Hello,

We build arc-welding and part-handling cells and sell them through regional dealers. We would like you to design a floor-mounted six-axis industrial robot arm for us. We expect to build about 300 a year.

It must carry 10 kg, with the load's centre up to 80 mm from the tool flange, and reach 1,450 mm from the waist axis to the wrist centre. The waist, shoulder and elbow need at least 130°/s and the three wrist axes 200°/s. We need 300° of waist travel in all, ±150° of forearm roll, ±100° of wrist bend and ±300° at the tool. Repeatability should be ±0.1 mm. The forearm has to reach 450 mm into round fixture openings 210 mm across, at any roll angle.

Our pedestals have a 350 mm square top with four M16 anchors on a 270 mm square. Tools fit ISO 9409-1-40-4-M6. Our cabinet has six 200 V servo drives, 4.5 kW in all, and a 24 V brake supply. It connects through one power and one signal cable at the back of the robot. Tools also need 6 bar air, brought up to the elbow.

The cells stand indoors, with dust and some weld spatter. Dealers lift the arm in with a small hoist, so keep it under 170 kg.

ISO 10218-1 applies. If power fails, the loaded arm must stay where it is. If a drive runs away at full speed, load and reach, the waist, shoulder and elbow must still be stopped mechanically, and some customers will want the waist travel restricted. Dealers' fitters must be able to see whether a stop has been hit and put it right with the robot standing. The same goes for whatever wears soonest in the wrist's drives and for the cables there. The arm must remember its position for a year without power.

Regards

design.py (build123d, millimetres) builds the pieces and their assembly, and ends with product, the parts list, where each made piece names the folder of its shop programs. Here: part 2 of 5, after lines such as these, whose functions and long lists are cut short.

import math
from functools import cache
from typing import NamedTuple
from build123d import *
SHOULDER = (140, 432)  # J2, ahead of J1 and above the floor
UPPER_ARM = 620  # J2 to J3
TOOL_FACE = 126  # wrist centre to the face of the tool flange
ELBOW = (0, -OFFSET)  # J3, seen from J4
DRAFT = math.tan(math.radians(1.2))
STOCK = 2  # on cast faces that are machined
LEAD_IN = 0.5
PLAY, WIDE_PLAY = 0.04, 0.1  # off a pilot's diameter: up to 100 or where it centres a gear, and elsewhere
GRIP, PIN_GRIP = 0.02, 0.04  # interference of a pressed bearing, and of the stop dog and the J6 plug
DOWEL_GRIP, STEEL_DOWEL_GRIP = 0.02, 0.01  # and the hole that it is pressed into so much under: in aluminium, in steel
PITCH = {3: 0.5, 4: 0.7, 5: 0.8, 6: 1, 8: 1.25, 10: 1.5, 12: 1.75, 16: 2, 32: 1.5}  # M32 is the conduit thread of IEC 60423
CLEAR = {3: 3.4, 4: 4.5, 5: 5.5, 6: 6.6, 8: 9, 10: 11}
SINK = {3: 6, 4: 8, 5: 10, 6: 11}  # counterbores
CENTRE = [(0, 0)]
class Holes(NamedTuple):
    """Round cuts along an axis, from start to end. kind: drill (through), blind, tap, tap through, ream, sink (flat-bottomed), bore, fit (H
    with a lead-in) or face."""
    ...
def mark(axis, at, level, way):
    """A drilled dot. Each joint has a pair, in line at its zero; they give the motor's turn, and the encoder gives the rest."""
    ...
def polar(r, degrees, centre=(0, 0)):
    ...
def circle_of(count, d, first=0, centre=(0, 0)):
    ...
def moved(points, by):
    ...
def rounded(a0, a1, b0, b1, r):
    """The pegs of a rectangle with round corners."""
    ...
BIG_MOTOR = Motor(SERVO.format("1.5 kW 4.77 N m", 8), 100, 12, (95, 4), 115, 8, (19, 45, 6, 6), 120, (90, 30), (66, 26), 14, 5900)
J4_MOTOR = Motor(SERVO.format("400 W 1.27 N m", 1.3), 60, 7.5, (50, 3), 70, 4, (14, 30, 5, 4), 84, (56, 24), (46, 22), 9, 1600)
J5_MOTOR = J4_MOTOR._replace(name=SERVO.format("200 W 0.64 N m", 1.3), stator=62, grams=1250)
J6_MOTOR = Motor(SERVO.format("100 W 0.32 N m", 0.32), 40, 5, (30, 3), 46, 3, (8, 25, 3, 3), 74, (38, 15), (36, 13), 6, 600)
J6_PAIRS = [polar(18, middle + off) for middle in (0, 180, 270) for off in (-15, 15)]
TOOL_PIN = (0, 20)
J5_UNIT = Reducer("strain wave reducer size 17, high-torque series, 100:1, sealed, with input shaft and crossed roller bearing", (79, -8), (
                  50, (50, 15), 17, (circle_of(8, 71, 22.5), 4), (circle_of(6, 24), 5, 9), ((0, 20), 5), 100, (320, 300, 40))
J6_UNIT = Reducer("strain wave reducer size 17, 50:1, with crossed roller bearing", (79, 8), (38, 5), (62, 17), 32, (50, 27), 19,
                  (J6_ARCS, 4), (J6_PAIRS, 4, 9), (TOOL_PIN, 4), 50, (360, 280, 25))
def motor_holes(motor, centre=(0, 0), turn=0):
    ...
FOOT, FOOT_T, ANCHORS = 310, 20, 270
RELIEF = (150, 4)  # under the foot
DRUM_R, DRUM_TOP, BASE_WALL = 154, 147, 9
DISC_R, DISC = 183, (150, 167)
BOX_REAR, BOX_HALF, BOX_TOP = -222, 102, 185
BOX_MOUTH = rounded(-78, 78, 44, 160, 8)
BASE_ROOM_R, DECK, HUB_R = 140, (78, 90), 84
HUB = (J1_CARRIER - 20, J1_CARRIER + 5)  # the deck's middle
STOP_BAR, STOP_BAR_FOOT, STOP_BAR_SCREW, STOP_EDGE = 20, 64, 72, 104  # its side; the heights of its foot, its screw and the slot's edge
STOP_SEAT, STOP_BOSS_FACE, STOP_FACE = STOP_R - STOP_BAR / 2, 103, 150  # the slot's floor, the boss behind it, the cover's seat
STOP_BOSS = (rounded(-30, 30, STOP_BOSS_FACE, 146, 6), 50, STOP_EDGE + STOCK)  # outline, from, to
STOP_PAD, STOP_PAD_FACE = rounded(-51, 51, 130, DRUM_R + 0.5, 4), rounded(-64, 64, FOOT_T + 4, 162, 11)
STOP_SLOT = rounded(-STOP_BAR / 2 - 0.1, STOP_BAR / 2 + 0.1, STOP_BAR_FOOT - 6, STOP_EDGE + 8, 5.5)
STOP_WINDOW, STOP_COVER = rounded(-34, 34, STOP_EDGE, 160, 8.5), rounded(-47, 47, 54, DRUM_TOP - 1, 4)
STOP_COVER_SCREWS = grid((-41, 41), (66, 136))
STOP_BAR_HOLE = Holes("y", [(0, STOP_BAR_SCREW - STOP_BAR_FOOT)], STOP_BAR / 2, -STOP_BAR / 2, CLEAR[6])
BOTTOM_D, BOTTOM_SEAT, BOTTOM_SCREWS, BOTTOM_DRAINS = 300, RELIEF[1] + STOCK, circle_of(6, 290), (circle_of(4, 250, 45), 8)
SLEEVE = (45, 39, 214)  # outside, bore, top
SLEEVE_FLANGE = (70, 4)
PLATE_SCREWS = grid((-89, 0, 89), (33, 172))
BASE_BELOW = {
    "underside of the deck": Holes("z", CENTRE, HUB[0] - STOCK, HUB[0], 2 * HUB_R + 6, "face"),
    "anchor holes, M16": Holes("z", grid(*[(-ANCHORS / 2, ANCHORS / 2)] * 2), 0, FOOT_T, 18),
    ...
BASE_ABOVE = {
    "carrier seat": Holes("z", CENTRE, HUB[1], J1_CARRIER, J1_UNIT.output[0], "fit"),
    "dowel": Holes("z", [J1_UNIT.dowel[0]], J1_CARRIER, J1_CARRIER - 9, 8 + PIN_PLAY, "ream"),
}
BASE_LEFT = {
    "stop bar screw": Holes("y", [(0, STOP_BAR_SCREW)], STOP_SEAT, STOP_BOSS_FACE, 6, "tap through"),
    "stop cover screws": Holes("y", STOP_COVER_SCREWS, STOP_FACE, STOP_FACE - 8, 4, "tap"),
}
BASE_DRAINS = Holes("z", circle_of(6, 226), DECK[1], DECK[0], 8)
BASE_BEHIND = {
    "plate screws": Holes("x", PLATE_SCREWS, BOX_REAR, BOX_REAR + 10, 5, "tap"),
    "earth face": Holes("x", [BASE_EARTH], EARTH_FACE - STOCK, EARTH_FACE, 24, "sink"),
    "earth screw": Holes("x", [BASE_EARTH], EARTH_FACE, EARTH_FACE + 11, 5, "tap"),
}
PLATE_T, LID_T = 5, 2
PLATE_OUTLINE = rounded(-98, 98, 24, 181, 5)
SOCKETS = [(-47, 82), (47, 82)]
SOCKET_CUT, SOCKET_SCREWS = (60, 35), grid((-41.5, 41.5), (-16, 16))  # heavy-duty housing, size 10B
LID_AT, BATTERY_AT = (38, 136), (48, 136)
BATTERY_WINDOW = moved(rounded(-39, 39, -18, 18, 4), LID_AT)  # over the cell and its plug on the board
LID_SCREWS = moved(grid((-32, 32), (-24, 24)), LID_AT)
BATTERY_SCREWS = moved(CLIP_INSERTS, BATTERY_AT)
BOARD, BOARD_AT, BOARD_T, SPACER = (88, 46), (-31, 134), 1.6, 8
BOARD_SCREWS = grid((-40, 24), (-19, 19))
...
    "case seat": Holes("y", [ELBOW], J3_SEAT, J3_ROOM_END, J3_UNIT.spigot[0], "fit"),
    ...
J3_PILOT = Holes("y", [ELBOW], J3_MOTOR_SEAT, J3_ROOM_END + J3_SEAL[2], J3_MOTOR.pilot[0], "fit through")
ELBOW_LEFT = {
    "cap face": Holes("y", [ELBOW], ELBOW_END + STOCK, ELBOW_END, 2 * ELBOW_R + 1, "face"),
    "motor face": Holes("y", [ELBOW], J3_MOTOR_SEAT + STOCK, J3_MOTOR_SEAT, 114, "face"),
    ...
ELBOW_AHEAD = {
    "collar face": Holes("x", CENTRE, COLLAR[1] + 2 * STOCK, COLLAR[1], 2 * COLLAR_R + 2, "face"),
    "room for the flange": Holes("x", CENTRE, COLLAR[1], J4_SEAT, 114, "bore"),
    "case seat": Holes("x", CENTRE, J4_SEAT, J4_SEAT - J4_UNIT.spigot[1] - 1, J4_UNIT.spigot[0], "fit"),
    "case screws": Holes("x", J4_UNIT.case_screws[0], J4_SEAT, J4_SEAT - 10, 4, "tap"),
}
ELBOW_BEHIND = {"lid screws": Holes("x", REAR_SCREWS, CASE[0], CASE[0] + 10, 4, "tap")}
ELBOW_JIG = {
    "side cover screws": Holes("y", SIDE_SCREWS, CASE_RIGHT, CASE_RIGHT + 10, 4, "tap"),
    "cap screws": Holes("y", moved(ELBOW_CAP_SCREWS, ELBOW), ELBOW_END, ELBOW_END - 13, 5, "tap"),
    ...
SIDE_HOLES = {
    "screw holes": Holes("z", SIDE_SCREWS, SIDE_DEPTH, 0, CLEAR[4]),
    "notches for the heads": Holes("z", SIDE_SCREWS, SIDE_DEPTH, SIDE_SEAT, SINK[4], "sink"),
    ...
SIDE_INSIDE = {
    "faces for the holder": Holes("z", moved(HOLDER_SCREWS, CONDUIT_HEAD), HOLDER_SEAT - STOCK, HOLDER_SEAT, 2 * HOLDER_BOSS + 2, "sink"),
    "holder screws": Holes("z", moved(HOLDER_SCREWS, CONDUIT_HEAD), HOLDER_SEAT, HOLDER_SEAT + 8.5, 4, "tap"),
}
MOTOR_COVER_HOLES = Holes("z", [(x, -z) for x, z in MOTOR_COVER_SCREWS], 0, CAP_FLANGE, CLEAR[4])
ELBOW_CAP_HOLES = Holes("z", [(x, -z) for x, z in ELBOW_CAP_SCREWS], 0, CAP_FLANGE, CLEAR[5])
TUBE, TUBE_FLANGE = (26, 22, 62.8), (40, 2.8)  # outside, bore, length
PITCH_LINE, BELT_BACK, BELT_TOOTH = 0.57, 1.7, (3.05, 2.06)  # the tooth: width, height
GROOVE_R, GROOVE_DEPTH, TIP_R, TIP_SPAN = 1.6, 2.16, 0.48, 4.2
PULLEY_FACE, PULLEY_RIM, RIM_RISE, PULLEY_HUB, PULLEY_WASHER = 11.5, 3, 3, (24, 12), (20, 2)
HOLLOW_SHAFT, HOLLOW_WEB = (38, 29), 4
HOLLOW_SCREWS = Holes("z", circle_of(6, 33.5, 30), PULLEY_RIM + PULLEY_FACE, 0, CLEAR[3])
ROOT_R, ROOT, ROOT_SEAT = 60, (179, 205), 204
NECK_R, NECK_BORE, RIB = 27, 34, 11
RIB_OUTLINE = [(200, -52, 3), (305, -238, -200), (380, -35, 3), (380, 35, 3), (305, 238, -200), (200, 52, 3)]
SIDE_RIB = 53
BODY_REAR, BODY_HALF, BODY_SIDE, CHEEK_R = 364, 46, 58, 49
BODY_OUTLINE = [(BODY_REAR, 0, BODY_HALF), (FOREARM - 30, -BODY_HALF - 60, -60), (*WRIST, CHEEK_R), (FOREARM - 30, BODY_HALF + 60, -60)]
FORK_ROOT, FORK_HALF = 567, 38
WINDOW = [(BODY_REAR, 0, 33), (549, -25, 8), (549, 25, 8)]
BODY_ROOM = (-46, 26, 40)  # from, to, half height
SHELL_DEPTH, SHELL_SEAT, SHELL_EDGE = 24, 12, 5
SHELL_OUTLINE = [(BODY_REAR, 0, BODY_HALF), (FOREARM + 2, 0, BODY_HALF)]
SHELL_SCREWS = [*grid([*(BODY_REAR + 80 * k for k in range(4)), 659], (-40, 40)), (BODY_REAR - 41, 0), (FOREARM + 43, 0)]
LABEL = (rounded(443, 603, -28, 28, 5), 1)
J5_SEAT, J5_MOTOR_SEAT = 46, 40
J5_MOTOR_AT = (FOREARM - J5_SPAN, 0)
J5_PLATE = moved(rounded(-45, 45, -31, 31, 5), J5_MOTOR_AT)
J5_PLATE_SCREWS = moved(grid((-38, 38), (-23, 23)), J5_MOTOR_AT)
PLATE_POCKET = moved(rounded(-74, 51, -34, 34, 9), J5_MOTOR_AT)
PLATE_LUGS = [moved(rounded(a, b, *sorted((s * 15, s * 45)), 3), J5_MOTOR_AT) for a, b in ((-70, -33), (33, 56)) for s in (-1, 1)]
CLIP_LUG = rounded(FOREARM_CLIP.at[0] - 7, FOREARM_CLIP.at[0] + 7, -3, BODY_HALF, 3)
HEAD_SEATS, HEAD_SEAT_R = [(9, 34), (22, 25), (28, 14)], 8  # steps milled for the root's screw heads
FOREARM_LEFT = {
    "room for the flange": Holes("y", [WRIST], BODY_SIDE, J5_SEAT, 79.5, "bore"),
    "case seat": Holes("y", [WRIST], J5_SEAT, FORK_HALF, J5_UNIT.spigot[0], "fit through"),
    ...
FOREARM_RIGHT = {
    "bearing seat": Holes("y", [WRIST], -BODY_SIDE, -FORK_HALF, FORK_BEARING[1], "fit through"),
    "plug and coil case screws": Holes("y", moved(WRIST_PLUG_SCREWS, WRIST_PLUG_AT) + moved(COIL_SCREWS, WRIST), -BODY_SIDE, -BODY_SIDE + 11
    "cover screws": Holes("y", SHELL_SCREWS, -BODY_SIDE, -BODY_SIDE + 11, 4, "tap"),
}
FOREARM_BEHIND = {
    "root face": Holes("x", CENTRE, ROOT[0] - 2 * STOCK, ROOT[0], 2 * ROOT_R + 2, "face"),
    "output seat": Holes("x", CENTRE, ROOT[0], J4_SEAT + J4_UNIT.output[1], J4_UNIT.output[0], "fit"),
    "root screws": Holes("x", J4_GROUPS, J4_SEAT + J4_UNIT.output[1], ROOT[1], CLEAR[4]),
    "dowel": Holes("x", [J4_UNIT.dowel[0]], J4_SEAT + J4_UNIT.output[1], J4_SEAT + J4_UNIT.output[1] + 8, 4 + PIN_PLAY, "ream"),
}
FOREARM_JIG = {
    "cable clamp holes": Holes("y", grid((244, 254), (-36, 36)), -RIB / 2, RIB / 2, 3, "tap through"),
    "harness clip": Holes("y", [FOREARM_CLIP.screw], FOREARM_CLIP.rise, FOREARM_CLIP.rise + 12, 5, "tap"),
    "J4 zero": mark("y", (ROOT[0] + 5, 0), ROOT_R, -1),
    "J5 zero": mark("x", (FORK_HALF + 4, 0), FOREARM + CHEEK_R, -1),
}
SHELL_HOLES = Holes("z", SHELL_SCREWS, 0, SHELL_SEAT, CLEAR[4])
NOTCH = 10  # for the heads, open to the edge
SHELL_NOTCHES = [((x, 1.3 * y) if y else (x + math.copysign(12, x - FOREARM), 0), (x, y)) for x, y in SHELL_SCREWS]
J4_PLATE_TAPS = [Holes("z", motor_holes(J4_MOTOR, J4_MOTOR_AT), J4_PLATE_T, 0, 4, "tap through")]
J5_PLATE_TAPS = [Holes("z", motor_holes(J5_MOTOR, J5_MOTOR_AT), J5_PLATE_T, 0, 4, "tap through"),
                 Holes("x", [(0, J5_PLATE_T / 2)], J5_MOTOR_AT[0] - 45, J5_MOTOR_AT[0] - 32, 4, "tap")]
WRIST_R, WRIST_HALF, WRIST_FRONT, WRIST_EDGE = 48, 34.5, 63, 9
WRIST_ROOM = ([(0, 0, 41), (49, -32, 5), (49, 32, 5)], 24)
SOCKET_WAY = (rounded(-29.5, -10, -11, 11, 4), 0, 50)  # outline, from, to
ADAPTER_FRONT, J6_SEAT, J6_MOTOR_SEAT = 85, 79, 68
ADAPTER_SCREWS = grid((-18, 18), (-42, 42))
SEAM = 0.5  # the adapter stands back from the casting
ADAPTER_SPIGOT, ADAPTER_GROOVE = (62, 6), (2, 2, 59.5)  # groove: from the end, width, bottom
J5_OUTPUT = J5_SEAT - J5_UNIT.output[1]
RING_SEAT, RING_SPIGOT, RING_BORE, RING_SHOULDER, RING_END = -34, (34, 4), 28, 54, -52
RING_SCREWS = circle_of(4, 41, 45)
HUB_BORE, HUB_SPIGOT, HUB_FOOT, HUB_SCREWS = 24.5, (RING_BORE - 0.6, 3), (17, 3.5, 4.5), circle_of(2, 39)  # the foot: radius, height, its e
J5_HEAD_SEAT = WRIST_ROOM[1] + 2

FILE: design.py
WRIST_LEFT = {
    "output seat": Holes("y", CENTRE, WRIST_HALF, J5_OUTPUT, J5_UNIT.output[0], "fit"),
    "output screws": Holes("y", J5_UNIT.output_screws[0], J5_OUTPUT, WRIST_ROOM[1], CLEAR[5]),
    "dowel": Holes("y", [J5_UNIT.dowel[0]], J5_OUTPUT, WRIST_ROOM[1] - 1, J5_UNIT.dowel[1] - DOWEL_GRIP, "ream"),
    "J5 zero": mark("y", (CHEEK_R + 4, 0), WRIST_HALF + 0.5, -1),
}
WRIST_RIGHT = {
    "ring face": Holes("y", CENTRE, -WRIST_HALF, RING_SEAT, 58, "face"),
    "ring seat": Holes("y", CENTRE, RING_SEAT, -WRIST_ROOM[1], RING_SPIGOT[0], "fit through"),
    "seat for the heads": Holes("y", CENTRE, WRIST_ROOM[1], J5_HEAD_SEAT, 33, "bore"),
    "ring screws": Holes("y", RING_SCREWS, RING_SEAT, -WRIST_ROOM[1], 3, "tap through"),
}
WRIST_AHEAD = {
    "adapter seat": Holes("x", CENTRE, WRIST_FRONT, 50, ADAPTER_SPIGOT[0], "fit"),
    "adapter screws": Holes("x", ADAPTER_SCREWS, WRIST_FRONT, WRIST_FRONT - 10, 4, "tap"),
}
ADAPTER_AHEAD = {
    "room for the flange": Holes("x", CENTRE, ADAPTER_FRONT, J6_SEAT, 79.5, "bore"),
    "case seat": Holes("x", CENTRE, J6_SEAT, J6_SEAT - J6_UNIT.spigot[1] - 0.5, J6_UNIT.spigot[0], "fit"),
    "motor pilot": Holes("x", CENTRE, J6_SEAT - J6_UNIT.spigot[1] - 0.5, J6_MOTOR_SEAT, J6_MOTOR.pilot[0], "fit through"),
    "case screws": Holes("x", J6_UNIT.case_screws[0], J6_SEAT, J6_SEAT - 10, 4, "tap"),
    "screw holes": Holes("x", ADAPTER_SCREWS, ADAPTER_FRONT, WRIST_FRONT, CLEAR[4]),
    "counterbores": Holes("x", ADAPTER_SCREWS, ADAPTER_FRONT, ADAPTER_FRONT - 4.5, SINK[4], "sink"),
}
ADAPTER_BEHIND = {
    "motor room": Holes("x", CENTRE, WRIST_FRONT - ADAPTER_SPIGOT[1], J6_MOTOR_SEAT, 55, "bore"),
    "motor screws": Holes("x", motor_holes(J6_MOTOR), J6_MOTOR_SEAT, J6_SEAT, 3, "tap through"),
}
ADAPTER_MARK = mark("y", (ADAPTER_FRONT - 12, 0), WRIST_HALF - SEAM, -1)  # J6 zero
RING_HOLES = Holes("z", RING_SCREWS, RING_SEAT - RING_END, 0, CLEAR[3])
RING_TAPS = Holes("z", HUB_SCREWS, RING_SEAT - RING_END, RING_SEAT - RING_END - 7.5, 3, "tap")

# Tool flange to ISO 9409-1-40-4-M6
FLANGE_D, FLANGE_SPIGOT, FLANGE_RECESS, FLANGE_SKIRT = 58, (50, 6.5), (25, 6), 3
FLANGE_LENGTH = TOOL_FACE - J6_SEAT - J6_UNIT.output[1]
FLANGE_SEAT = 8
FLANGE_CAP = (16, 4, 1.5)  # shuts the J6 unit's grease in
FLANGE_HOLES = {
    "screw holes": Holes("z", J6_PAIRS, FLANGE_LENGTH, 0, CLEAR[4]),
    "counterbores": Holes("z", J6_PAIRS, FLANGE_LENGTH, FLANGE_SEAT, 7.5, "sink"),
    "tool screws": Holes("z", circle_of(4, 40, 45), FLANGE_LENGTH, FLANGE_LENGTH - 10, 6, "tap"),
    "tool pin": Holes("z", [TOOL_PIN], FLANGE_LENGTH, FLANGE_LENGTH - 7, 6, "ream"),
    "dowel": Holes("z", [TOOL_PIN], FLANGE_LENGTH, -1, 4 - STEEL_DOWEL_GRIP, "ream"),
}
FLANGE_MARK = mark("x", (0, 3), FLANGE_D / 2, -1)  # J6 zero


# ---------------------------------------------------------------- Shapes that the pieces are built from

def lift(axis, point, level):
    """A point of a view along the axis, at that level."""
    a, b = point[:2]
    return Vector({"x": (level, a, b), "y": (a, level, b), "z": (a, b, level)}[axis])


def wrap(pegs, inset=0):
    """An outline drawn anticlockwise round pegs (a, b, radius) like a belt; a negative radius is a hollow. For each peg: where the outline
    meets it, its middle, where it leaves."""
    normals = [math.degrees(math.atan2(q[1] - p[1], q[0] - p[0]) - math.acos((p[2] - q[2]) / math.dist(p[:2], q[:2])))
               for p, q in zip(pegs, pegs[1:] + pegs[:1])]
    arcs = []
    for peg, before, after in zip(pegs, normals[-1:] + normals, normals):
        sweep = (after - before) % 360 if peg[2] > 0 else -((before - after) % 360)
        arcs.append([polar(peg[2] - inset, before + sweep * share, peg) for share in (0, 0.5, 1)])
    return arcs


def outline(pegs, axis="z", level=0, inset=0):
    arcs = [[lift(axis, p, level) for p in arc] for arc in wrap(pegs, inset)]
    return Wire([edge for arc, after in zip(arcs, arcs[1:] + arcs[:1]) for edge in (Edge.make_three_point_arc(*arc), Edge.make_line(arc[2], after[0]))])


def view(axis, level):
    """The sketch plane across the axis, at that level."""
    first, second = lift(axis, (1, 0), 0), lift(axis, (0, 1), 0)
    return Plane(lift(axis, (0, 0), level), first, first.cross(second))


def prism(axis, pegs, low, high, parting=None, inset=0, edges=(0, 0)):
    """The outline from low to high along the axis, drafted away from the parting if there is one; edges: the radii at its two ends."""
    with BuildPart() as body:
        if parting is None:
            with BuildSketch(view(axis, low)):
                add(Face(outline(pegs, inset=inset)))
            extrude(amount=high - low, dir=lift(axis, (0, 0), 1))
        else:
            for level in [low, parting, high] if low < parting < high else [low, high]:
                with BuildSketch(view(axis, level)):
                    add(Face(outline(pegs, inset=inset + abs(level - parting) * DRAFT)))
            loft(ruled=True, clean=False)
        for radius, end in zip(edges, (0, -1)):
            if radius:
                fillet(faces().sort_by(getattr(Axis, axis.upper()))[end].edges(), radius)
    return body.solid()


def slab(axis, corners, low, high):
    with BuildPart() as body:
        with BuildSketch(view(axis, low)):
            Polygon(*corners, align=None)
        extrude(amount=high - low, dir=lift(axis, (0, 0), 1))
    return body.solid()


def spun(profile, axis="z", at=(0, 0)):
    """A profile of (radius, level) or (radius, level, corner radius), revolved about the axis."""
    centre, along, outward = lift(axis, at, 0), lift(axis, (0, 0), 1), lift(axis, (0, 1) if axis == "y" else (1, 0), 0)
    with BuildPart() as body:
        with BuildSketch(Plane(centre, outward, outward.cross(along))):
            Polygon(*(corner[:2] for corner in profile), align=None)
            for r, level, radius in (corner for corner in profile if len(corner) > 2):
                fillet(vertices().sort_by_distance((r, level))[0], radius)
        revolve(axis=Axis(centre, along))
    return body.solid()


def peg(axis, at, r, foot, tip, draft=0, edge=0):
    """A cylinder, or a cone that narrows from its foot."""
    end = (r - draft * abs(tip - foot), tip, edge) if edge else (r - draft * abs(tip - foot), tip)
    return spun([(0, foot), (r, foot), end, (0, tip)], axis, at)


def circling(edges, r, low, high):
    """The edges that run round the z axis at that radius, between two heights."""
    return [e for e in edges if all(abs(math.hypot(p.X, p.Y) - r) < 0.01 and low < p.Z < high for p in (e @ 0, e @ 0.5, e @ 1))]


def seam(part, first, second):
    """The edges of the part along which two of its solids meet."""
    return [e for e in part.edges() if all(solid.shell().distance_to(e @ share) < 0.01 for share in (0.3, 0.7) for solid in (first, second))]


def ring(bore, outside, low, high):
    return spun([(bore / 2, low), (outside / 2, low), (outside / 2, high), (bore / 2, high)])


def core_drill(d):
    return round(d - PITCH[d], 1)


def drilled_depth(holes):
    """How deep the drill goes at its full diameter."""
    depth = abs(holes.end - holes.start)
    return depth + {"tap": 2 * PITCH.get(holes.d, 0), "ream": 1}.get(holes.kind, 0)


def cutters(*patterns):
    """The metal that each pattern of holes takes away."""
    solids = []
    for h in patterns:
        r, depth, way = h.d / 2, abs(h.end - h.start), math.copysign(1, h.end - h.start)
        mouth = [(r + LEAD_IN, -0.6), (r + LEAD_IN, 0), (r, LEAD_IN)] if h.kind.startswith("fit") else [(r, -0.6)]
        if h.kind in ("tap", "ream"):
            pilot = core_drill(h.d) / 2 if h.kind == "tap" else round(r, 1) - 0.1
            floor = [(r, depth), (pilot, depth), (pilot, drilled_depth(h)), (0, drilled_depth(h) + 0.36 * pilot)]
        elif h.kind == "blind":
            floor = [(r, depth), (0, depth + 0.36 * r)]
        else:
            depth += 0.6 * (h.kind == "drill" or "through" in h.kind)
            floor = [(r, depth), (0, depth)]
        solids += [spun([(a, h.start + way * b) for a, b in [(0, -0.6), *mouth, *floor]], h.axis, at) for at in h.points]
    return solids


def cut_holes(*features):
    """Cuts the features of one or more set-ups from the piece being built, one after the other."""
    for feature in features:
        for holes in feature.values() if isinstance(feature, dict) else [feature]:
            add(cutters(holes), mode=Mode.SUBTRACT)


def gear_face(teeth):
    """Involute teeth of 20 degrees, the first on +x."""
    pitch, pressure = MODULE * teeth / 2, math.radians(20)
    base, root, tip = pitch * math.cos(pressure), pitch - 1.25 * MODULE, pitch + MODULE

    def half_width(r):
        roll = math.acos(min(base / r, 1))
        return math.degrees((math.pi * MODULE / 2 - BACKLASH) / (2 * pitch) + math.tan(pressure) - pressure - math.tan(roll) + roll)

    edges, radii, step = [], (root, pitch - 0.2 * MODULE, tip), 360 / teeth
    for k in range(teeth):
        rise, fall = ([polar(r, k * step + side * half_width(r)) for r in radii] for side in (-1, 1))
        edges += [Edge.make_three_point_arc(*rise), Edge.make_line(rise[2], fall[2]), Edge.make_three_point_arc(*fall[::-1]),
                  Edge.make_line(fall[0], polar(root, (k + 1) * step - half_width(root)))]
    return Face(Wire(edges))


def keyway_depth(shaft):
    """From the axis to the keyway's floor, DIN 6885."""
    return shaft[0] / 2 + {3: 1.4, 5: 2.3, 6: 2.8}[shaft[2]]


def keyway(shaft, low, high):
    return slab("z", [(0, -shaft[2] / 2), (keyway_depth(shaft), -shaft[2] / 2), (keyway_depth(shaft), shaft[2] / 2), (0, shaft[2] / 2)], low, high)


def key(shaft, low, high):
    return prism("x", [(0, low + shaft[2] / 2, shaft[2] / 2 - 0.01), (0, high - shaft[2] / 2, shaft[2] / 2 - 0.01)], 0, keyway_depth(shaft) - 0.3)


def flipped(pegs):
    """The outline for a cover on the left side, which is built with its y pointing down."""
    return [(a, -b, r) for a, b, r in pegs[::-1]]


# ---------------------------------------------------------------- Castings: the outside, the cored room, the machined piece

@cache
def base_outside():
    with BuildPart() as base:
        add(prism("z", rounded(-FOOT / 2, FOOT / 2, -FOOT / 2, FOOT / 2, 6), -STOCK, FOOT_T, FOOT_T))
        add(prism("z", rounded(-RELIEF[0] / 2, RELIEF[0] / 2, -FOOT, FOOT, 5), -STOCK - 1, RELIEF[1], -STOCK - 1), mode=Mode.SUBTRACT)
        add(prism("z", rounded(BOX_REAR - 5, -60, -BOX_HALF, BOX_HALF, 7), FOOT_T, BOX_TOP, FOOT_T, edges=(0, 3)))
        add(spun([(0, DRUM_TOP - 3), (DISC_R + 5, DRUM_TOP - 3, 4), (DISC_R + 6.2, BOX_TOP + 5), (0, BOX_TOP + 5)]), mode=Mode.SUBTRACT)
        add(peg("z", (0, 0), DRUM_R, FOOT_T, DRUM_TOP, DRAFT, 2))
        add(prism("z", STOP_PAD, FOOT_T, DRUM_TOP, FOOT_T))
        add(peg("z", (0, 0), DRUM_R - BASE_WALL - 1.5, DRUM_TOP + 1, DECK[1], DRAFT, 5), mode=Mode.SUBTRACT)
        add(peg("z", (0, 0), HUB_R, DECK[1] - 1, HUB[1], 3 * DRAFT))
        add(prism("z", STOP_BOSS[0], DECK[1] - 1, STOP_BOSS[2], DECK[1] - 1))
    return base.part


@cache
def base_room():
    with BuildPart() as room:
        add(prism("z", rounded(BOX_REAR + 14, -60, -BOX_HALF + 11, BOX_HALF - 11, 8), FOOT_T + 8, BOX_TOP - 8))
        add(spun([(0, 0), (DRUM_R + 2, 0), (DRUM_R + 2, DRUM_TOP - 11), (DISC_R + 13, DRUM_TOP - 11, 10), (DISC_R + 13, BOX_TOP), (0, BOX_TOP)]),
            mode=Mode.SUBTRACT)
        add(prism("x", BOX_MOUTH, BOX_REAR - 30, BOX_REAR + 20))
        add(prism("x", rounded(-66, 66, FOOT_T + 10, DECK[0] - 3, 10), BOX_REAR + 30, -100))
        add(spun([(0, -25), (BASE_ROOM_R, -25), (BASE_ROOM_R, DECK[0], 5), (HUB_R + 2, DECK[0]), (HUB_R - 2, HUB[0] - STOCK), (0, HUB[0] - STOCK)]))
        add(prism("z", STOP_BOSS[0], STOP_BOSS[1], DECK[0] + 1, edges=(5, 0)), mode=Mode.SUBTRACT)
    return room.part


@cache
def make_base():
    with BuildPart() as base:
        add(base_outside())
        add(base_room(), mode=Mode.SUBTRACT)
        split(bisect_by=Plane.XY)
        split(bisect_by=Plane.YZ.offset(BOX_REAR))
        for pocket, floor in ((STOP_PAD_FACE, STOP_FACE), (STOP_WINDOW, STOP_SEAT), (STOP_SLOT, STOP_SEAT)):
            add(prism("y", pocket, floor, DRUM_R + 2), mode=Mode.SUBTRACT)
        cut_holes(BASE_DRAINS, BASE_JIG, BASE_BELOW, BASE_ABOVE, BASE_BEHIND, BASE_LEFT)
    return base.part


def shoulder_drum():
    ends = CHEEK[0], SHOULDER_END + STOCK
    return spun([(0, ends[0]), (SHOULDER_R + ends[0] * DRAFT, ends[0]), (SHOULDER_R, 0), (SHOULDER_R - ends[1] * DRAFT, ends[1]), (0, ends[1])], "y", SHOULDER)


@cache
def turret_outside():
    reach, underside = DISC_R + 5, DISC[0] - STOCK - DISC_R * DRAFT
    with BuildPart() as disc:
        add(peg("z", (0, 0), DISC_R, 100, 200))
        add(prism("y", rounded(-250, 250, underside, DISC[1] + 2, 6), -reach, reach, 0), mode=Mode.INTERSECT)
        fillet(circling(edges(), DISC_R, DISC[0] + 10, DISC[1] + 3), DISC_EDGE)
    with BuildPart() as column:
        add(prism("y", [(-200, 165, 6), (200, 165, 6), (200, PEDESTAL_TOP - 6, 6), (PEDESTAL_REAR + 8, PEDESTAL_TOP - 8, 8),
                        (PEDESTAL_REAR - 20, RIM_TOP + 20, -20), (-200, RIM_TOP - 6, 6)], -reach, reach, 0))
        add(peg("z", (0, 0), TURRET_R, 100, 400), mode=Mode.INTERSECT)
        add(prism("y", rounded(LEDGE_REAR, 300, LEDGE - 2, 400, 6), -reach, CHEEK[0], -reach), mode=Mode.SUBTRACT)
        fillet(circling(edges(), TURRET_R, LEDGE - 3, LEDGE + 8), LEDGE_EDGE)
    with BuildPart() as turret:
        add(disc.part + column.part)
        fillet(circling(edges(), TURRET_R, DISC[1] - 3, DISC[1] + 3), COLUMN_BLEND)
        add(shoulder_drum())
        # The web that blends the column into the drum
        add(prism("y", [(60, 260, 5), (122, 255, 5), (127 + BLEND + 30, 252, -BLEND - 30), (170, 400, 60), (60, 400, 5)], CHEEK[0], 30, 0) & prism("y",
                rounded(90, 260, 240, 380, 5), -200, 200))
        add(prism("y", rounded(PEDESTAL_REAR + 30, TURRET_R + 0.5, SHELF[0], PEDESTAL_TOP + 1, 4), 0, SHELF[1], 0, edges=(0, 2)))
        add(prism("y", CHEEK_OUTLINE, *CHEEK, CHEEK[1]))
        add(prism("y", rounded(*TAB[:2], RIM_TOP - 20, TAB[2], 3), TAB[3], CHEEK[1], CHEEK[1]))
        add(prism("y", TOP_LUG[0], CHEEK[0], 0, 0, edges=(2, 0)) & prism("x", rounded(-100, TOP_LUG[1], 500, 570, 3), 100, 200))
        add(prism("y", CHEEK_LUG[0], CHEEK_LUG[1], CHEEK[0] + 2, CHEEK[0] + 2, edges=(2, 0)))
        add(prism("y", J2_LUG, LUG_TOP, CHEEK[0] + 1, CHEEK[0] + 1))
        add(peg("y", SHOULDER, 97, CHEEK[0] + 1, J2_SEAT - STOCK, 3 * DRAFT))
        rim = edges().filter_by(GeomType.CIRCLE).filter_by(lambda e: abs(e.radius - SHOULDER_R - CHEEK[0] * DRAFT) < 0.1)
        fillet(rim.sort_by(SortBy.LENGTH)[-1], SHOULDER_EDGE)
    return turret.part


@cache
def turret_room():
    """The well round the J1 motor, with the drum's rooms and the cable ways that open into it."""
    way = J2_PILOT.d / 2 - STOCK
    with BuildPart() as drum:
        add(spun([(0, CHEEK[0] - 30), (73, CHEEK[0] - 30), (73, J2_ROOM_END - STOCK), (way, J2_ROOM_END - STOCK), (way, J2_MOTOR_SEAT + STOCK),
                  (69, J2_MOTOR_SEAT + STOCK),
                  (72, J2_MOTOR_SEAT - 3), (82, J2_MOTOR_SEAT - 3, 4), (86, MOTOR_ROOM_FLOOR, 5), (MOTOR_ROOM_R, MOTOR_ROOM_FLOOR, 6),
                  (MOTOR_ROOM_R, SHOULDER_END + 30), (0, SHOULDER_END + 30)], "y", SHOULDER))
        add([peg("y", at, 9, MOTOR_ROOM_FLOOR - 2, SHOULDER_END + STOCK) for at in moved(CAP_SCREWS, SHOULDER)], mode=Mode.SUBTRACT)
    with BuildPart() as room:
        add(peg("z", (0, 0), TURRET_R - TURRET_WALL, PEDESTAL_TOP - 11, FLOOR, edge=6))
        add(slab("z", [(-200, -200), (200, -200), (200, CHEEK[1]), (-200, CHEEK[1])], 100, 400), mode=Mode.SUBTRACT)
        add(peg("z", (0, 0), SLEEVE_BOSS[0], FLOOR - 1, SLEEVE_BOSS[1], 3 * DRAFT), mode=Mode.SUBTRACT)
        add(prism("z", J1_MOTOR_PAD, FLOOR - 1, J1_MOTOR_SEAT + STOCK), mode=Mode.SUBTRACT)
        add(prism("y", CABLE_WINDOW, CHEEK[0] - 20, CHEEK[1] + 5))
        add(prism("z", moved([(0, 0, 6.5), (-2, -20, 4)], CONDUIT_CLIP.screw), FLOOR - 1, CONDUIT_CLIP_SEAT), mode=Mode.SUBTRACT)
        add(prism("z", [(*MAIN_CLIP.at, 5), (*MAIN_CLIP.screw, 6.5)], FLOOR - 1, MAIN_CLIP_SEAT), mode=Mode.SUBTRACT)
        add(prism("z", *WEB_POCKET, edges=(0, 5)))
        add(drum.part)
        add(prism("y", [(*polar(96, 208, SHOULDER), 19), (*polar(125, 208, SHOULDER), 19)], -5, 45, edges=(6, 6)))
    return room.part


@cache
def turret_pockets():
    """The gear room and the lightening pockets under the floor."""
    with BuildPart() as pockets:
        add(ring(240, 2 * (TURRET_R - 10), DISC[0] - 10, LEDGE - 12))
        add([prism("z", [(0.7 * x, 0.7 * y, DOG_WEBS[k > 0]), (1.3 * x, 1.3 * y, DOG_WEBS[k > 0])], 100, 200) for k, (x, y) in enumerate(DOG_PLACES)],
            mode=Mode.SUBTRACT)
        add(spun([(0, DISC[0] - 10), (89, DISC[0] - 10), (89, DISC[0] + 11), (71, DISC[0] + 11), (71, GEAR_ROOM[1] - STOCK), (0, GEAR_ROOM[1] - STOCK)]))
    return pockets.part

@cache
def make_turret():
    with BuildPart() as turret:
        add(turret_outside())
        add(turret_room(), mode=Mode.SUBTRACT)
        add(turret_pockets(), mode=Mode.SUBTRACT)
        split(bisect_by=Plane.XY.offset(DISC[0]))
        add(prism("z", J1_MOTOR_PAD, J1_MOTOR_SEAT, RIM_TOP + 1, inset=-2), mode=Mode.SUBTRACT)
        cut_holes(TURRET_DRAINS, TURRET_BELOW, TURRET_ABOVE, TURRET_RIGHT, TURRET_LEFT, J2_PILOT, TURRET_JIG)
    return turret.part


def crown(inset):
    with BuildPart() as box:
        add(prism("z", CROWN_SECTION, 0, UPPER_ARM, inset=inset))
        add(prism("x", CROWN_SIDE, -100, 100, inset=inset), mode=Mode.INTERSECT)
    return box.part


@cache
def upper_arm_outside():
    with BuildPart() as trough:
        add(prism("y", ARM_OUTLINE, ARM_FACE - 5, TROUGH_FLOOR, ARM_FACE - 5, TROUGH_WALL + 2, edges=(0, 5)))
        add(slab("x", [(LOW_HUB[1], -120), (LOW_HUB[1], TROUGH_RAMP[0]), (TROUGH_FLOOR + 1, TROUGH_RAMP[1] + 5), (-100, TROUGH_RAMP[1] + 5), (-100, -120)],
                 -150, 150), mode=Mode.SUBTRACT)
        add([peg("y", at, 9, TROUGH_FLOOR + 1, ARM_FACE - 6, DRAFT) for at in COVER_SCREWS], mode=Mode.SUBTRACT)
        add([peg("y", at, 10, TROUGH_FLOOR + 1, SADDLE_PAD, 0.3) for at in ARM_JIG["saddle screws"].points], mode=Mode.SUBTRACT)
    with BuildPart() as arm:
        add(prism("y", ARM_OUTLINE, ARM_FACE - 4, ARM_BACK, ARM_BACK))
        add(prism("x", ARM_CREST, -150, 150), mode=Mode.INTERSECT)
        crest = [e for e in arm.edges() if max(v.Y for v in e.vertices()) < -112 and len([f
                for f in arm.faces() if e in f.edges() and f.normal_at().Y < -0.5]) == 1]
        fillet(crest, ARM_EDGE)
        add(trough.part, mode=Mode.SUBTRACT)
        add(peg("y", TOP, POCKET_R + 1, TROUGH_FLOOR - 20, POCKET_FLOOR - 1, DRAFT, 4) & prism("y", rounded(-90, 90, POCKET_STEP - 12, 720, 5), -160, -100,
                -160), mode=Mode.SUBTRACT)
        add(peg("y", (0, 0), LOW_HUB_R, ARM_BACK, LOW_HUB[0], DRAFT))
        add(peg("y", TOP, 57, ARM_BACK - 1, J3_CARRIER + 3 + STOCK, 3 * DRAFT))
        add(crown(0) & prism("y", rounded(-80, 80, 0, UPPER_ARM, 5), ARM_BACK - 1, CROWN + 1))
        add(prism("y", J3_ABUTMENT[0], ARM_BACK - 1, J3_ABUTMENT[1], ARM_BACK - 1))
    return arm.part


@cache
def upper_arm_room():
    with BuildPart() as room:
        add(prism("y", ARM_ROOM, ARM_ROOM_FLOOR, CROWN, edges=(4, 0)))
        add(crown(ARM_WALL), mode=Mode.INTERSECT)
        add([peg("y", at, CORE_RIM[0], CROWN, CROWN - CORE_RIM[1], edge=3) for at in CORE_HOLES], mode=Mode.SUBTRACT)
        add([peg("y", at, CORE_PLUG[0] / 2 - STOCK, CROWN - CORE_RIM[1] - 2, CROWN + 25) for at in CORE_HOLES])
    return room.part


@cache
def make_upper_arm():
    with BuildPart() as arm:
        add(upper_arm_outside())
        add(upper_arm_room(), mode=Mode.SUBTRACT)
        split(bisect_by=Plane.XZ.offset(-ARM_FACE), keep=Keep.BOTTOM)
        add(slab("x", [(-80, GATE_FLAT), (-112, GATE_FLAT), (-112, -110), (-80, -110)], -40, 40), mode=Mode.SUBTRACT)
        add([prism("y", stop.seat(k), STOP_FLOOR, CHEEK[0]) for stop in (J2_STOP, J3_STOP) for k in (0, 1)], mode=Mode.SUBTRACT)
        cut_holes(ARM_DRAINS, ARM_BEHIND, *CORE_SEATS, ARM_FRONT, ARM_JIG)
    return arm.part


@cache
def elbow_outside():
    end, (neck, step) = ELBOW_END + STOCK, ELBOW_NECK
    strut, lug = prism("y", STRUT, *STRUT_SIDES, 0, edges=(4, 3)), prism("y", ELBOW_LUG, LUG_TOP, STRUT_SIDES[0] + 6, STRUT_SIDES[0], -1, (1, 0))
    with BuildPart() as brace:
        add(strut + lug)
        fillet([e for e in seam(brace.part, strut, lug) if e.center().Z > STRUT[1][1]], STRUT_BLEND)
    with BuildPart() as elbow:
        add(prism("y", rounded(CASE[0] - 2 * STOCK, *CASE[1:], 8), CASE_RIGHT + 2, CASE_LEFT + STOCK, 0, edges=(3, 0)))
        add(peg("y", ELBOW, ELBOW_R + 2, CASE_LEFT + 10, end, DRAFT), mode=Mode.SUBTRACT)
        add(spun([(0, ELBOW_FACE), (ELBOW_R - step + ELBOW_FACE * DRAFT, ELBOW_FACE, 2), (ELBOW_R - step + neck * DRAFT, neck),
                  (ELBOW_R + (neck + step) * DRAFT, neck + step), (ELBOW_R, 0), (ELBOW_R - end * DRAFT, end), (0, end)], "y", ELBOW))
        add(brace.part)
        add(prism("y", UPPER_LUG, LUG_TOP, CASE_RIGHT + 4, CASE_RIGHT + 4, -0.7, (1, 0)))
        add(prism("y", SIDE_OUTLINE, CASE_RIGHT - STOCK, CASE_RIGHT + 6, CASE_RIGHT + 6, 1.4))
        add([prism("y", pegs, low, high, 0, edges=(2, 2)) for pegs, low, high in CASE_BOSSES])
        add(spun([(0, COLLAR[0] - 6), (COLLAR_R - 20, COLLAR[0] - 6), (COLLAR_R, COLLAR[0], 3), (COLLAR_R, COLLAR[1] + STOCK),
                  (0, COLLAR[1] + 2 * STOCK)], "x"))
    return elbow.part


@cache
def elbow_room():
    way = J3_PILOT.d / 2 - STOCK
    with BuildPart() as room:
        add(prism("y", rounded(CASE[0] + 14, BELT_ROOM_END, CASE[2] + CASE_WALL + 4, CASE[3] - CASE_WALL - 1, 8), ELBOW_CLIP_SEAT, CASE_LEFT - 13,
                  edges=(4, 4)))
        add(peg("y", ELBOW, ELBOW_R + 8, -80, 80), mode=Mode.SUBTRACT)
        add(prism("y", SIDE_WINDOW, CASE_RIGHT - 25, CASE_RIGHT + 25))
        add(prism("y", MOTOR_WINDOW, CASE_LEFT - 25, CASE_LEFT + 25, inset=STOCK))
        add(prism("x", REAR_MOUTH, CASE[0] - 25, CASE[0] + 25))
        add(slab("y", [(BULKHEAD[0] + 1, -60), (BULKHEAD[1], -60), (BULKHEAD[1], 60), (BULKHEAD[0] + 1, 60)], -60, BULKHEAD_END), mode=Mode.SUBTRACT)
        add(slab("y", [(x, BULKHEAD_PAD[k]) for x, k in ((BULKHEAD[0] - 1, 1), (BULKHEAD[1], 1), (BULKHEAD[1], 2), (BULKHEAD[0] - 1, 2))], BULKHEAD_PAD[0],
                 BULKHEAD_END), mode=Mode.SUBTRACT)
        add(spun([(0, BULKHEAD[0] - 5), (TUBE_WAY, BULKHEAD[0] - 5), (TUBE_WAY, BULKHEAD[1] + 2), (40, BULKHEAD[1] + 2), (43, BELT_ROOM_END),
                  (43, J4_SEAT + STOCK), (55, J4_SEAT + STOCK), (55, COLLAR[1] + 25), (0, COLLAR[1] + 25)], "x"))
        add(spun([(0, ELBOW_FACE - 25), (73, ELBOW_FACE - 25), (73, J3_SEAT - STOCK), (58, J3_SEAT - STOCK), (58, J3_ROOM_END - STOCK),
                  (way, J3_ROOM_END - STOCK), (way, J3_MOTOR_SEAT + STOCK),
                  (55, J3_MOTOR_SEAT + STOCK), (57, J3_MOTOR_SEAT - 2), (J3_MOTOR_ROOM_R, J3_MOTOR_SEAT - 2, 3), (J3_MOTOR_ROOM_R, CASE_LEFT + 25),
                  (0, CASE_LEFT + 25)], "y", ELBOW))
        add(prism("z", rounded(-18, 18, -20, 10, 8), -75, -15))
    return room.part


@cache
def make_elbow_housing():
    with BuildPart() as elbow:
        add(elbow_outside())
        add(elbow_room(), mode=Mode.SUBTRACT)
        split(bisect_by=Plane.YZ.offset(CASE[0]))
        add(slab("y", [(-120, -70), (COVER_FACE_END, -70), (COVER_FACE_END, 70), (-120, 70)], CASE_LEFT, 80), mode=Mode.SUBTRACT)
        add(prism("y", MOTOR_WINDOW, WINDOW_FLOOR, CASE_LEFT + 1), mode=Mode.SUBTRACT)
        add(prism("y", SIDE_OUTLINE, CASE_RIGHT - 5, CASE_RIGHT, inset=-2), mode=Mode.SUBTRACT)
        add(slab("y", [(x, BULKHEAD_PAD[k] + z) for x, k,
                       z in ((BULKHEAD[0] - 2, 1, -1), (BULKHEAD[0], 1, -1), (BULKHEAD[0], 2, 1), (BULKHEAD[0] - 2, 2, 1))], BULKHEAD_PAD[0] - 1,
                       CASE_LEFT), mode=Mode.SUBTRACT)
        cut_holes(ELBOW_RIGHT, ELBOW_LEFT, J3_PILOT, ELBOW_AHEAD, ELBOW_BEHIND, ELBOW_JIG)
        add(cutters(WEEP_HOLE)[0].rotate(Axis.X, WEEP_TURN), mode=Mode.SUBTRACT)
    return elbow.part


@cache
def forearm_outside():
    with BuildPart() as root:
        add(peg("x", (0, 0), ROOT_R, ROOT[0] - 10, ROOT[1] + 10))
        add(prism("z", rounded(ROOT[0] - 2 * STOCK + 0.5, ROOT[1] + 1, -80, 80, 3), -70, 70, 0), mode=Mode.INTERSECT)
    with BuildPart() as rib:
        add(prism("y", RIB_OUTLINE, -RIB, RIB))
        add(prism("z", rounded(ROOT[0] + 10, 400, -RIB / 2 - 0.5, RIB / 2 + 0.5, 3), -60, 60, 0), mode=Mode.INTERSECT)
    with BuildPart() as body:
        add(prism("y", BODY_OUTLINE, -70, 70))
        add(prism("z", rounded(300, 760, -BODY_SIDE - STOCK - 1, BODY_SIDE + STOCK + 1, 5), -60, 60, 0), mode=Mode.INTERSECT)
        gap = rounded(FORK_ROOT - 60 * DRAFT, 800, -FORK_HALF - 60 * DRAFT, FORK_HALF + 60 * DRAFT, 12)
        add([prism("z", gap, -60, 0, -60), prism("z", gap, 0, 60, 60)], mode=Mode.SUBTRACT)
    with BuildPart() as forearm:
        add([root.part, rib.part, body.part])
        add(spun([(0, ROOT[1] - 5), (NECK_R, ROOT[1] - 5), (NECK_R, BODY_REAR - 20), (0, BODY_REAR - 20)], "x"))
        add(prism("z", rounded(ROOT[0] + 10, BODY_REAR, -SIDE_RIB, SIDE_RIB, 3), -RIB / 2, RIB / 2, 0, edges=(1.5, 1.5)))
    return forearm.part


@cache
def forearm_room():
    with BuildPart() as room:
        add(prism("y", WINDOW, -BODY_SIDE - 25, BODY_SIDE + 25))
        add(prism("y", [(BODY_REAR, 0, BODY_ROOM[2]), *((x, math.copysign(BODY_ROOM[2] - r - 2, z), r + 2) for x, z, r in WINDOW[1:])], BODY_ROOM[0] + 3,
                  BODY_ROOM[1], edges=(4, 0)))
        add([prism("y", lug, BODY_ROOM[1], J5_MOTOR_SEAT + STOCK) for lug in PLATE_LUGS], mode=Mode.SUBTRACT)
        add(prism("y", CLIP_LUG, FOREARM_CLIP.rise, BODY_ROOM[1] + 4), mode=Mode.SUBTRACT)
        add(peg("x", (0, 0), NECK_BORE / 2, ROOT[0] - 30, BODY_REAR))
    return room.part


def head_seats():
    """What the cutter's flank takes off the root's front face, between the ribs."""
    return [prism("y", rounded(ROOT_SEAT, ROOT_SEAT + 2 * HEAD_SEAT_R + 0.02, *sorted((up * (z - HEAD_SEAT_R), up * 90)), HEAD_SEAT_R),
                  *sorted((side * y, side * 70)))
            for y, z in HEAD_SEATS for side in (-1, 1) for up in (-1, 1)]


@cache
def make_forearm():
    with BuildPart() as forearm:
        add(forearm_outside())
        add(forearm_room(), mode=Mode.SUBTRACT)
        add([slab("y", [(300, -70), (760, -70), (760, 70), (300, 70)], side * BODY_SIDE, side * 70) for side in (-1, 1)], mode=Mode.SUBTRACT)
        add(prism("y", PLATE_POCKET, J5_MOTOR_SEAT, BODY_SIDE + 1), mode=Mode.SUBTRACT)
        for seat in head_seats():
            add(seat, mode=Mode.SUBTRACT)
        cut_holes(FOREARM_BEHIND, FOREARM_LEFT, FOREARM_RIGHT, FOREARM_JIG)
    return forearm.part


@cache
def wrist_outside():
    with BuildPart() as wrist:
        add(prism("y", [(0, 0, WRIST_R), (WRIST_FRONT + 20, 12 - WRIST_R, 12), (WRIST_FRONT + 20, WRIST_R - 12, 12)], -WRIST_HALF, WRIST_HALF, 0,
                  edges=(WRIST_EDGE, WRIST_EDGE)))
        add(prism("y", rounded(-80, WRIST_FRONT + STOCK + 1, -80, 80, 3), -40, 40, 0), mode=Mode.INTERSECT)
    return wrist.part


@cache
def wrist_room():
    with BuildPart() as room:
        add(prism("y", WRIST_ROOM[0], -WRIST_ROOM[1], WRIST_ROOM[1], edges=(3, 3)))
        add(peg("x", (0, 0), ADAPTER_SPIGOT[0] / 2 - STOCK, 48, WRIST_FRONT + 30))
        add(peg("y", (0, 0), RING_SPIGOT[0] / 2 - STOCK, -WRIST_HALF - 20, 0))
        add(prism("x", *SOCKET_WAY))
    return room.part


@cache
def make_wrist_body():
    with BuildPart() as wrist:
        add(wrist_outside())
        add(wrist_room(), mode=Mode.SUBTRACT)
        split(bisect_by=Plane.YZ.offset(WRIST_FRONT), keep=Keep.BOTTOM)
        cut_holes(WRIST_LEFT, WRIST_RIGHT, WRIST_AHEAD)
    return wrist.part


# ---------------------------------------------------------------- Covers: each stands on z = 0

def cast_cover(pegs, depth, edge, screws, boss):
    with BuildPart() as room:
        add(prism("z", pegs, -STOCK - 1, depth - CAP_WALL, -STOCK, CAP_WALL, edges=(0, 2)))
        add([peg("z", at, boss, depth, -STOCK - 2, DRAFT) for at in screws], mode=Mode.SUBTRACT)
    with BuildPart() as cover:
        add(prism("z", pegs, -STOCK, depth, -STOCK, edges=(0, edge)))
        add(room.part, mode=Mode.SUBTRACT)
    return cover.part


@cache
def forearm_cover_casting():
    with BuildPart() as cover:
        add(cast_cover(SHELL_OUTLINE, SHELL_DEPTH, SHELL_EDGE, SHELL_SCREWS, 7.5))
        add(prism("z", LABEL[0], SHELL_DEPTH - LABEL[1], SHELL_DEPTH + 1, SHELL_DEPTH + 1), mode=Mode.SUBTRACT)
    return cover.part


@cache
def make_forearm_cover():
    with BuildPart() as cover:
        add(forearm_cover_casting())
        split(bisect_by=Plane.XY)
        add([prism("z", [(*at, NOTCH / 2) for at in notch], SHELL_SEAT, SHELL_DEPTH + 1) for notch in SHELL_NOTCHES], mode=Mode.SUBTRACT)
        cut_holes(SHELL_HOLES)
    return cover.part


@cache
def elbow_side_cover_casting():
    with BuildPart() as cover:
        add(cast_cover(SIDE_OUTLINE, SIDE_DEPTH, 4, SIDE_SCREWS, 7.5))
        add([peg("z", at, HOLDER_BOSS, SIDE_DEPTH - 1, HOLDER_SEAT - STOCK, DRAFT) for at in moved(HOLDER_SCREWS, CONDUIT_HEAD)])
    return cover.part


@cache
def make_elbow_side_cover():
    with BuildPart() as cover:
        add(elbow_side_cover_casting())
        split(bisect_by=Plane.XY)
        cut_holes(SIDE_HOLES, SIDE_INSIDE)
    return cover.part


@cache
def motor_cover_casting():
    with BuildPart() as cover:
        add(cast_cover(flipped(MOTOR_COVER), MOTOR_COVER_DEPTH, 6, MOTOR_COVER_HOLES.points, 11.5))
        for x, y in MOTOR_COVER_HOLES.points:
            add(prism("z", [(x, y, 6), (x, y + math.copysign(12, y), 7)], CAP_FLANGE, MOTOR_COVER_DEPTH + 1, MOTOR_COVER_DEPTH + 1), mode=Mode.SUBTRACT)
    return cover.part


@cache
def make_motor_cover():
    """Over the J4 motor and its belt."""
    with BuildPart() as cover:
        add(motor_cover_casting())
        split(bisect_by=Plane.XY)
        cut_holes(MOTOR_COVER_HOLES)
    return cover.part


@cache
def shoulder_cap_casting():
    (foot, _), *dome = SHOULDER_CAP
    with BuildPart() as cap:
        with BuildSketch(Plane.XZ):
            with BuildLine():
                top, flange = dome[-1][1], SHOULDER_R - 4
                Polyline((0, top - CAP_WALL), (0, top), dome[-1])
                Spline(*dome[::-1], (foot, CAP_FLANGE))
                Polyline((foot, CAP_FLANGE), (flange - 0.5, CAP_FLANGE), (flange, -STOCK), (foot - CAP_WALL + 1, -STOCK))
                Spline((foot - CAP_WALL + 1, -STOCK), *((r - CAP_WALL - 0.5, z - 1) for r, z in dome[:-1]), (dome[-1][0] - 2.5, top - CAP_WALL))
                Line((dome[-1][0] - 2.5, top - CAP_WALL), (0, top - CAP_WALL))
            make_face()
        revolve(axis=Axis.Z)
    return cap.part


@cache
def make_shoulder_cap():
    """Over the J2 motor."""
    with BuildPart() as cap:
        add(shoulder_cap_casting())
        split(bisect_by=Plane.XY)
        cut_holes(SHOULDER_CAP_HOLES)
    return cap.part


def elbow_cap_form(wall):
    foot, end, height, flat, slant = ELBOW_CAP
    with BuildPart() as form:
        add(spun([(0, -STOCK - wall), (foot - wall, -STOCK - wall), (end - wall, height - wall, 6 - wall), (0, height - wall)]))
        add(slab("x", [(flat - wall, height), (foot - wall, height - slant), (foot + 20, height - slant - 40), (foot + 20, height + 1),
                       (flat - wall - 0.5, height + 1)], -100, 100), mode=Mode.SUBTRACT)
        for at in ELBOW_CAP_HOLES.points:
            add(prism("z", [(*at, 8 + wall), (at[0] * 1.3, at[1] * 1.3, 10 + wall)], CAP_FLANGE if not wall else -10, height + 1, height + 1),
                mode=Mode.SUBTRACT)
    return form.part


@cache
def elbow_cap_casting():
    with BuildPart() as cap:
        add(elbow_cap_form(0))
        add(elbow_cap_form(CAP_WALL), mode=Mode.SUBTRACT)
    return cap.part


@cache
def make_elbow_cap():
    with BuildPart() as cap:
        add(elbow_cap_casting())
        split(bisect_by=Plane.XY)
        cut_holes(ELBOW_CAP_HOLES)
    return cap.part


@cache
def cable_hood_casting():
    """Its outer face is flush with the turret's column."""
    column, height = (0, CHEEK[0]), HOOD_DEPTH + STOCK
    with BuildPart() as room:
        add(prism("z", HOOD_OUTLINE, -STOCK - 1, height, -STOCK, CAP_WALL))
        add(peg("y", column, TURRET_R - CAP_WALL, DISC[0], SHOULDER[1]), mode=Mode.INTERSECT)
        add([peg("z", at, HOOD_BOSS, height, -STOCK - 2, DRAFT) for at in HOOD_SCREWS], mode=Mode.SUBTRACT)
        add(peg("y", HOOD_CONDUIT, FITTING_BODY[0] / 2 + 1 + CAP_WALL, SHOULDER[1], FITTING_SEAT - FITTING_THREAD[1], edge=3), mode=Mode.SUBTRACT)
    with BuildPart() as hood:
        add(prism("z", HOOD_OUTLINE, -STOCK, height, -STOCK))
        add(peg("y", column, TURRET_R, DISC[0], SHOULDER[1]), mode=Mode.INTERSECT)
        fillet([e for e in edges() if min(v.Z for v in e.vertices()) > 0], HOOD_EDGE)
        add(room.part, mode=Mode.SUBTRACT)
    return hood.part


@cache
def make_cable_hood():
    with BuildPart() as hood:
        add(cable_hood_casting())
        split(bisect_by=Plane.XY)
        cut_holes(HOOD_HOLES)
    return hood.part


# ---------------------------------------------------------------- Sheet and plate

def plate(pegs, thickness, holes=(), d=CLEAR[4], windows=()):
    with BuildPart() as sheet:
        with BuildSketch():
            add(Face(outline(pegs)))
            for window in windows:
                add(Face(outline(window)), mode=Mode.SUBTRACT)
            if holes:
                with Locations(*holes):
                    Circle(d / 2, mode=Mode.SUBTRACT)
        extrude(amount=thickness)
    return sheet.part


def slots(points):
    return [[(x - SLOT_TRAVEL / 2, y, CLEAR[4] / 2), (x + SLOT_TRAVEL / 2, y, CLEAR[4] / 2)] for x, y in points]


@cache
def make_arm_cover():
    return plate(COVER_OUTLINE, COVER_T, COVER_SCREWS)


@cache
def make_rear_lid():
    return plate(REAR_LID, LID_T, REAR_SCREWS)


@cache
def connector_plate_blank():
    cut = rounded(-SOCKET_CUT[0] / 2, SOCKET_CUT[0] / 2, -SOCKET_CUT[1] / 2, SOCKET_CUT[1] / 2, 3)
    return plate(PLATE_OUTLINE, PLATE_T, PLATE_SCREWS, CLEAR[5], [BATTERY_WINDOW, *(moved(cut, at) for at in SOCKETS)])


@cache
def make_battery_lid():
    return plate(moved(rounded(-44, 44, -29, 29, 5), LID_AT), LID_T, LID_SCREWS + BATTERY_SCREWS)


@cache
def j4_plate_blank():
    return plate(J4_PLATE, J4_PLATE_T, [J4_MOTOR_AT], J4_MOTOR.pilot[0] + 0.2)


@cache
def j5_plate_blank():
    return plate(J5_PLATE, J5_PLATE_T, [J5_MOTOR_AT], J5_MOTOR.pilot[0] + 0.2)

def drilled(blank, *features, slotted=()):
    with BuildPart() as sheet:
        add(blank)
        for slot in slots(slotted):
            add(prism("z", slot, 0, J5_PLATE_T), mode=Mode.SUBTRACT)
        cut_holes(*features)
    return sheet.part


@cache
def make_connector_plate():
    return drilled(connector_plate_blank(), PLATE_TAPS)


@cache
def make_j4_motor_plate():
    return drilled(j4_plate_blank(), *J4_PLATE_TAPS, slotted=J4_PLATE_SCREWS)


@cache
def make_j5_motor_plate():
    return drilled(j5_plate_blank(), *J5_PLATE_TAPS, slotted=J5_PLATE_SCREWS)


@cache
def make_stop_cover():
    return plate(STOP_COVER, LID_T, STOP_COVER_SCREWS)


@cache
def make_bottom_plate():
    with BuildPart() as sheet:
        with BuildSketch():
            Circle(BOTTOM_D / 2)
            for places, d in ((BOTTOM_SCREWS, CLEAR[4]), BOTTOM_DRAINS):
                with Locations(*places):
                    Circle(d / 2, mode=Mode.SUBTRACT)
        extrude(amount=LID_T)
    return sheet.part


@cache
def make_backup_board():
    return plate(rounded(-BOARD[0] / 2, BOARD[0] / 2, -BOARD[1] / 2, BOARD[1] / 2, 2), BOARD_T, BOARD_SCREWS, 3.2)


# ---------------------------------------------------------------- Turned and milled pieces: a profile is its outside from the foot up, and its bore likewise

def turned(outside, bore):
    with BuildPart() as piece:
        with BuildSketch(Plane.XZ):
            Polygon(*outside, *bore[::-1], align=None)
        revolve(axis=Axis.Z)
    return piece.part


def plain_bore(d, low, high):
    return [(d / 2 + LEAD_IN, low), (d / 2, low + LEAD_IN), (d / 2, high - LEAD_IN), (d / 2 + LEAD_IN, high)]


def pinion_profile():
    hub, length, face = PINION
    tip = MODULE * (PINION_TEETH + 2) / 2
    return [(hub / 2, 0), (hub / 2, length - face), (tip, length - face), (tip, length)], plain_bore(BIG_MOTOR.shaft[0], 0, length)


@cache
def make_pinion():
    with BuildPart() as pinion:
        add(peg("z", (0, 0), PINION[0] / 2, 0, PINION[1]))
        extrude(Pos(0, 0, PINION[1] - PINION[2]) * gear_face(PINION_TEETH), PINION[2], (0, 0, 1))
        add(spun([(0, 0), *pinion_profile()[1], (0, PINION[1])]), mode=Mode.SUBTRACT)
        add(keyway(BIG_MOTOR.shaft, 0, PINION[1]), mode=Mode.SUBTRACT)
    return pinion.part


def centre_gear_profile():
    face, shoulder, journal = GEAR[1] - GEAR[0], GEAR_ROOM[1] - GEAR[0], (GEAR_BEARING[0] + GRIP) / 2
    top, tip, recess, bore = shoulder + GEAR_BEARING[2], MODULE * (GEAR_TEETH + 2) / 2, GEAR_FLANGE[2] - GEAR[0], SLEEVE[0] / 2 + 1.5
    return ([(tip, 0), (tip, face), (journal + 2, face), (journal + 2, shoulder), (journal, shoulder), (journal, top - LEAD_IN), (journal - LEAD_IN, top)],
            [(GEAR_FLANGE[0] / 2 + LEAD_IN, 0), (GEAR_FLANGE[0] / 2, LEAD_IN), (GEAR_FLANGE[0] / 2, recess), (bore, recess), (bore, top)])


@cache
def make_centre_gear():
    outside, bore = centre_gear_profile()
    with BuildPart() as gear:
        extrude(gear_face(GEAR_TEETH), outside[1][1], (0, 0, 1))
        add(spun([(0, outside[2][1]), *outside[2:], (0, outside[-1][1])]))
        add(spun([(0, 0), *bore, (0, bore[-1][1])]), mode=Mode.SUBTRACT)
        cut_holes(GEAR_HOLES)
    return gear.part


def sleeve_profile():
    r, (flange, t), length = (SLEEVE[0] - PLAY) / 2, SLEEVE_FLANGE, SLEEVE[2] - HUB[0] + SLEEVE_FLANGE[1]
    return [(flange / 2, 0), (flange / 2, t), (r, t), (r, length - 2), (r - 0.8, length)], plain_bore(SLEEVE[1], 0, length)


@cache
def make_cable_sleeve():
    with BuildPart() as sleeve:
        add(turned(*sleeve_profile()))
        add(ring(SLEEVE_GROOVE[2], SLEEVE[0] + 2, SLEEVE_GROOVE[0], sum(SLEEVE_GROOVE[:2])), mode=Mode.SUBTRACT)
        cut_holes(SLEEVE_HOLES)
    return sleeve.part


def tube_profile():
    (outside, bore, length), (flange, t) = TUBE, TUBE_FLANGE
    return [(flange / 2, 0), (flange / 2, t), (outside / 2, t), (outside / 2, length - LEAD_IN), (outside / 2 - LEAD_IN, length)], plain_bore(bore, 0, length)


@cache
def make_cable_tube():
    return turned(*tube_profile())


@cache
def make_stop_bar():
    with BuildPart() as bar:
        Box(STOP_BAR, STOP_BAR, DRUM_TOP - STOP_BAR_FOOT, align=(Align.CENTER, Align.CENTER, Align.MIN))
        cut_holes(STOP_BAR_HOLE)
    return bar.part


def stop_block(stop):
    with BuildPart() as block:
        Box(*stop.block, align=(Align.CENTER, Align.CENTER, Align.MIN))
        cut_holes(stop.hole, stop.sink)
    return block.part


@cache
def make_j2_stop_block():
    return stop_block(J2_STOP)


@cache
def make_j3_stop_block():
    return stop_block(J3_STOP)


def pulley_radius(teeth):
    return teeth * BELT_PITCH / (2 * math.pi) - PITCH_LINE


def tooth_pegs(teeth):
    """For each groove: a tip, the bottom, the other tip. The first groove lies on +x."""
    r, step = pulley_radius(teeth), 360 / teeth
    tip = math.degrees(math.asin(TIP_SPAN / 2 / (r - TIP_R)))
    groove = (r - TIP_R, -tip, TIP_R), (r - GROOVE_DEPTH + GROOVE_R, 0, -GROOVE_R), (r - TIP_R, tip, TIP_R)
    return [(*polar(far, k * step + off), radius) for k in range(teeth) for far, off, radius in groove]


def pulley(teeth, foot, rim, face, bore, hub=(), shaft=None):
    """From the foot up: the flange and the teeth. hub: radius, from, to."""
    with BuildPart() as wheel:
        add(peg("z", (0, 0), pulley_radius(teeth) + RIM_RISE, foot, foot + rim))
        with BuildSketch(Plane.XY.offset(foot + rim)):
            add(Face(outline(tooth_pegs(teeth))))
        extrude(amount=face)
        if hub:
            add(peg("z", (0, 0), *hub))
        add(spun([(0, 0), *bore, (0, bore[-1][1])]), mode=Mode.SUBTRACT)
        if shaft:
            add(keyway(shaft, 0, bore[-1][1]), mode=Mode.SUBTRACT)
    return wheel.part


def j4_pulley_profile():
    r, top, (seat, bore) = pulley_radius(LARGE_TEETH), PULLEY_RIM + PULLEY_FACE, HOLLOW_SHAFT
    return ([(r + RIM_RISE, 0), (r + RIM_RISE, PULLEY_RIM), (r, PULLEY_RIM), (r, top)],
            [(seat / 2 + LEAD_IN, 0), (seat / 2, LEAD_IN), (seat / 2, top - HOLLOW_WEB), (bore / 2 - 0.5, top - HOLLOW_WEB), (bore / 2 - 0.5, top)])


@cache
def make_j4_pulley():
    return drilled(pulley(LARGE_TEETH, 0, PULLEY_RIM, PULLEY_FACE, j4_pulley_profile()[1]), HOLLOW_SCREWS)
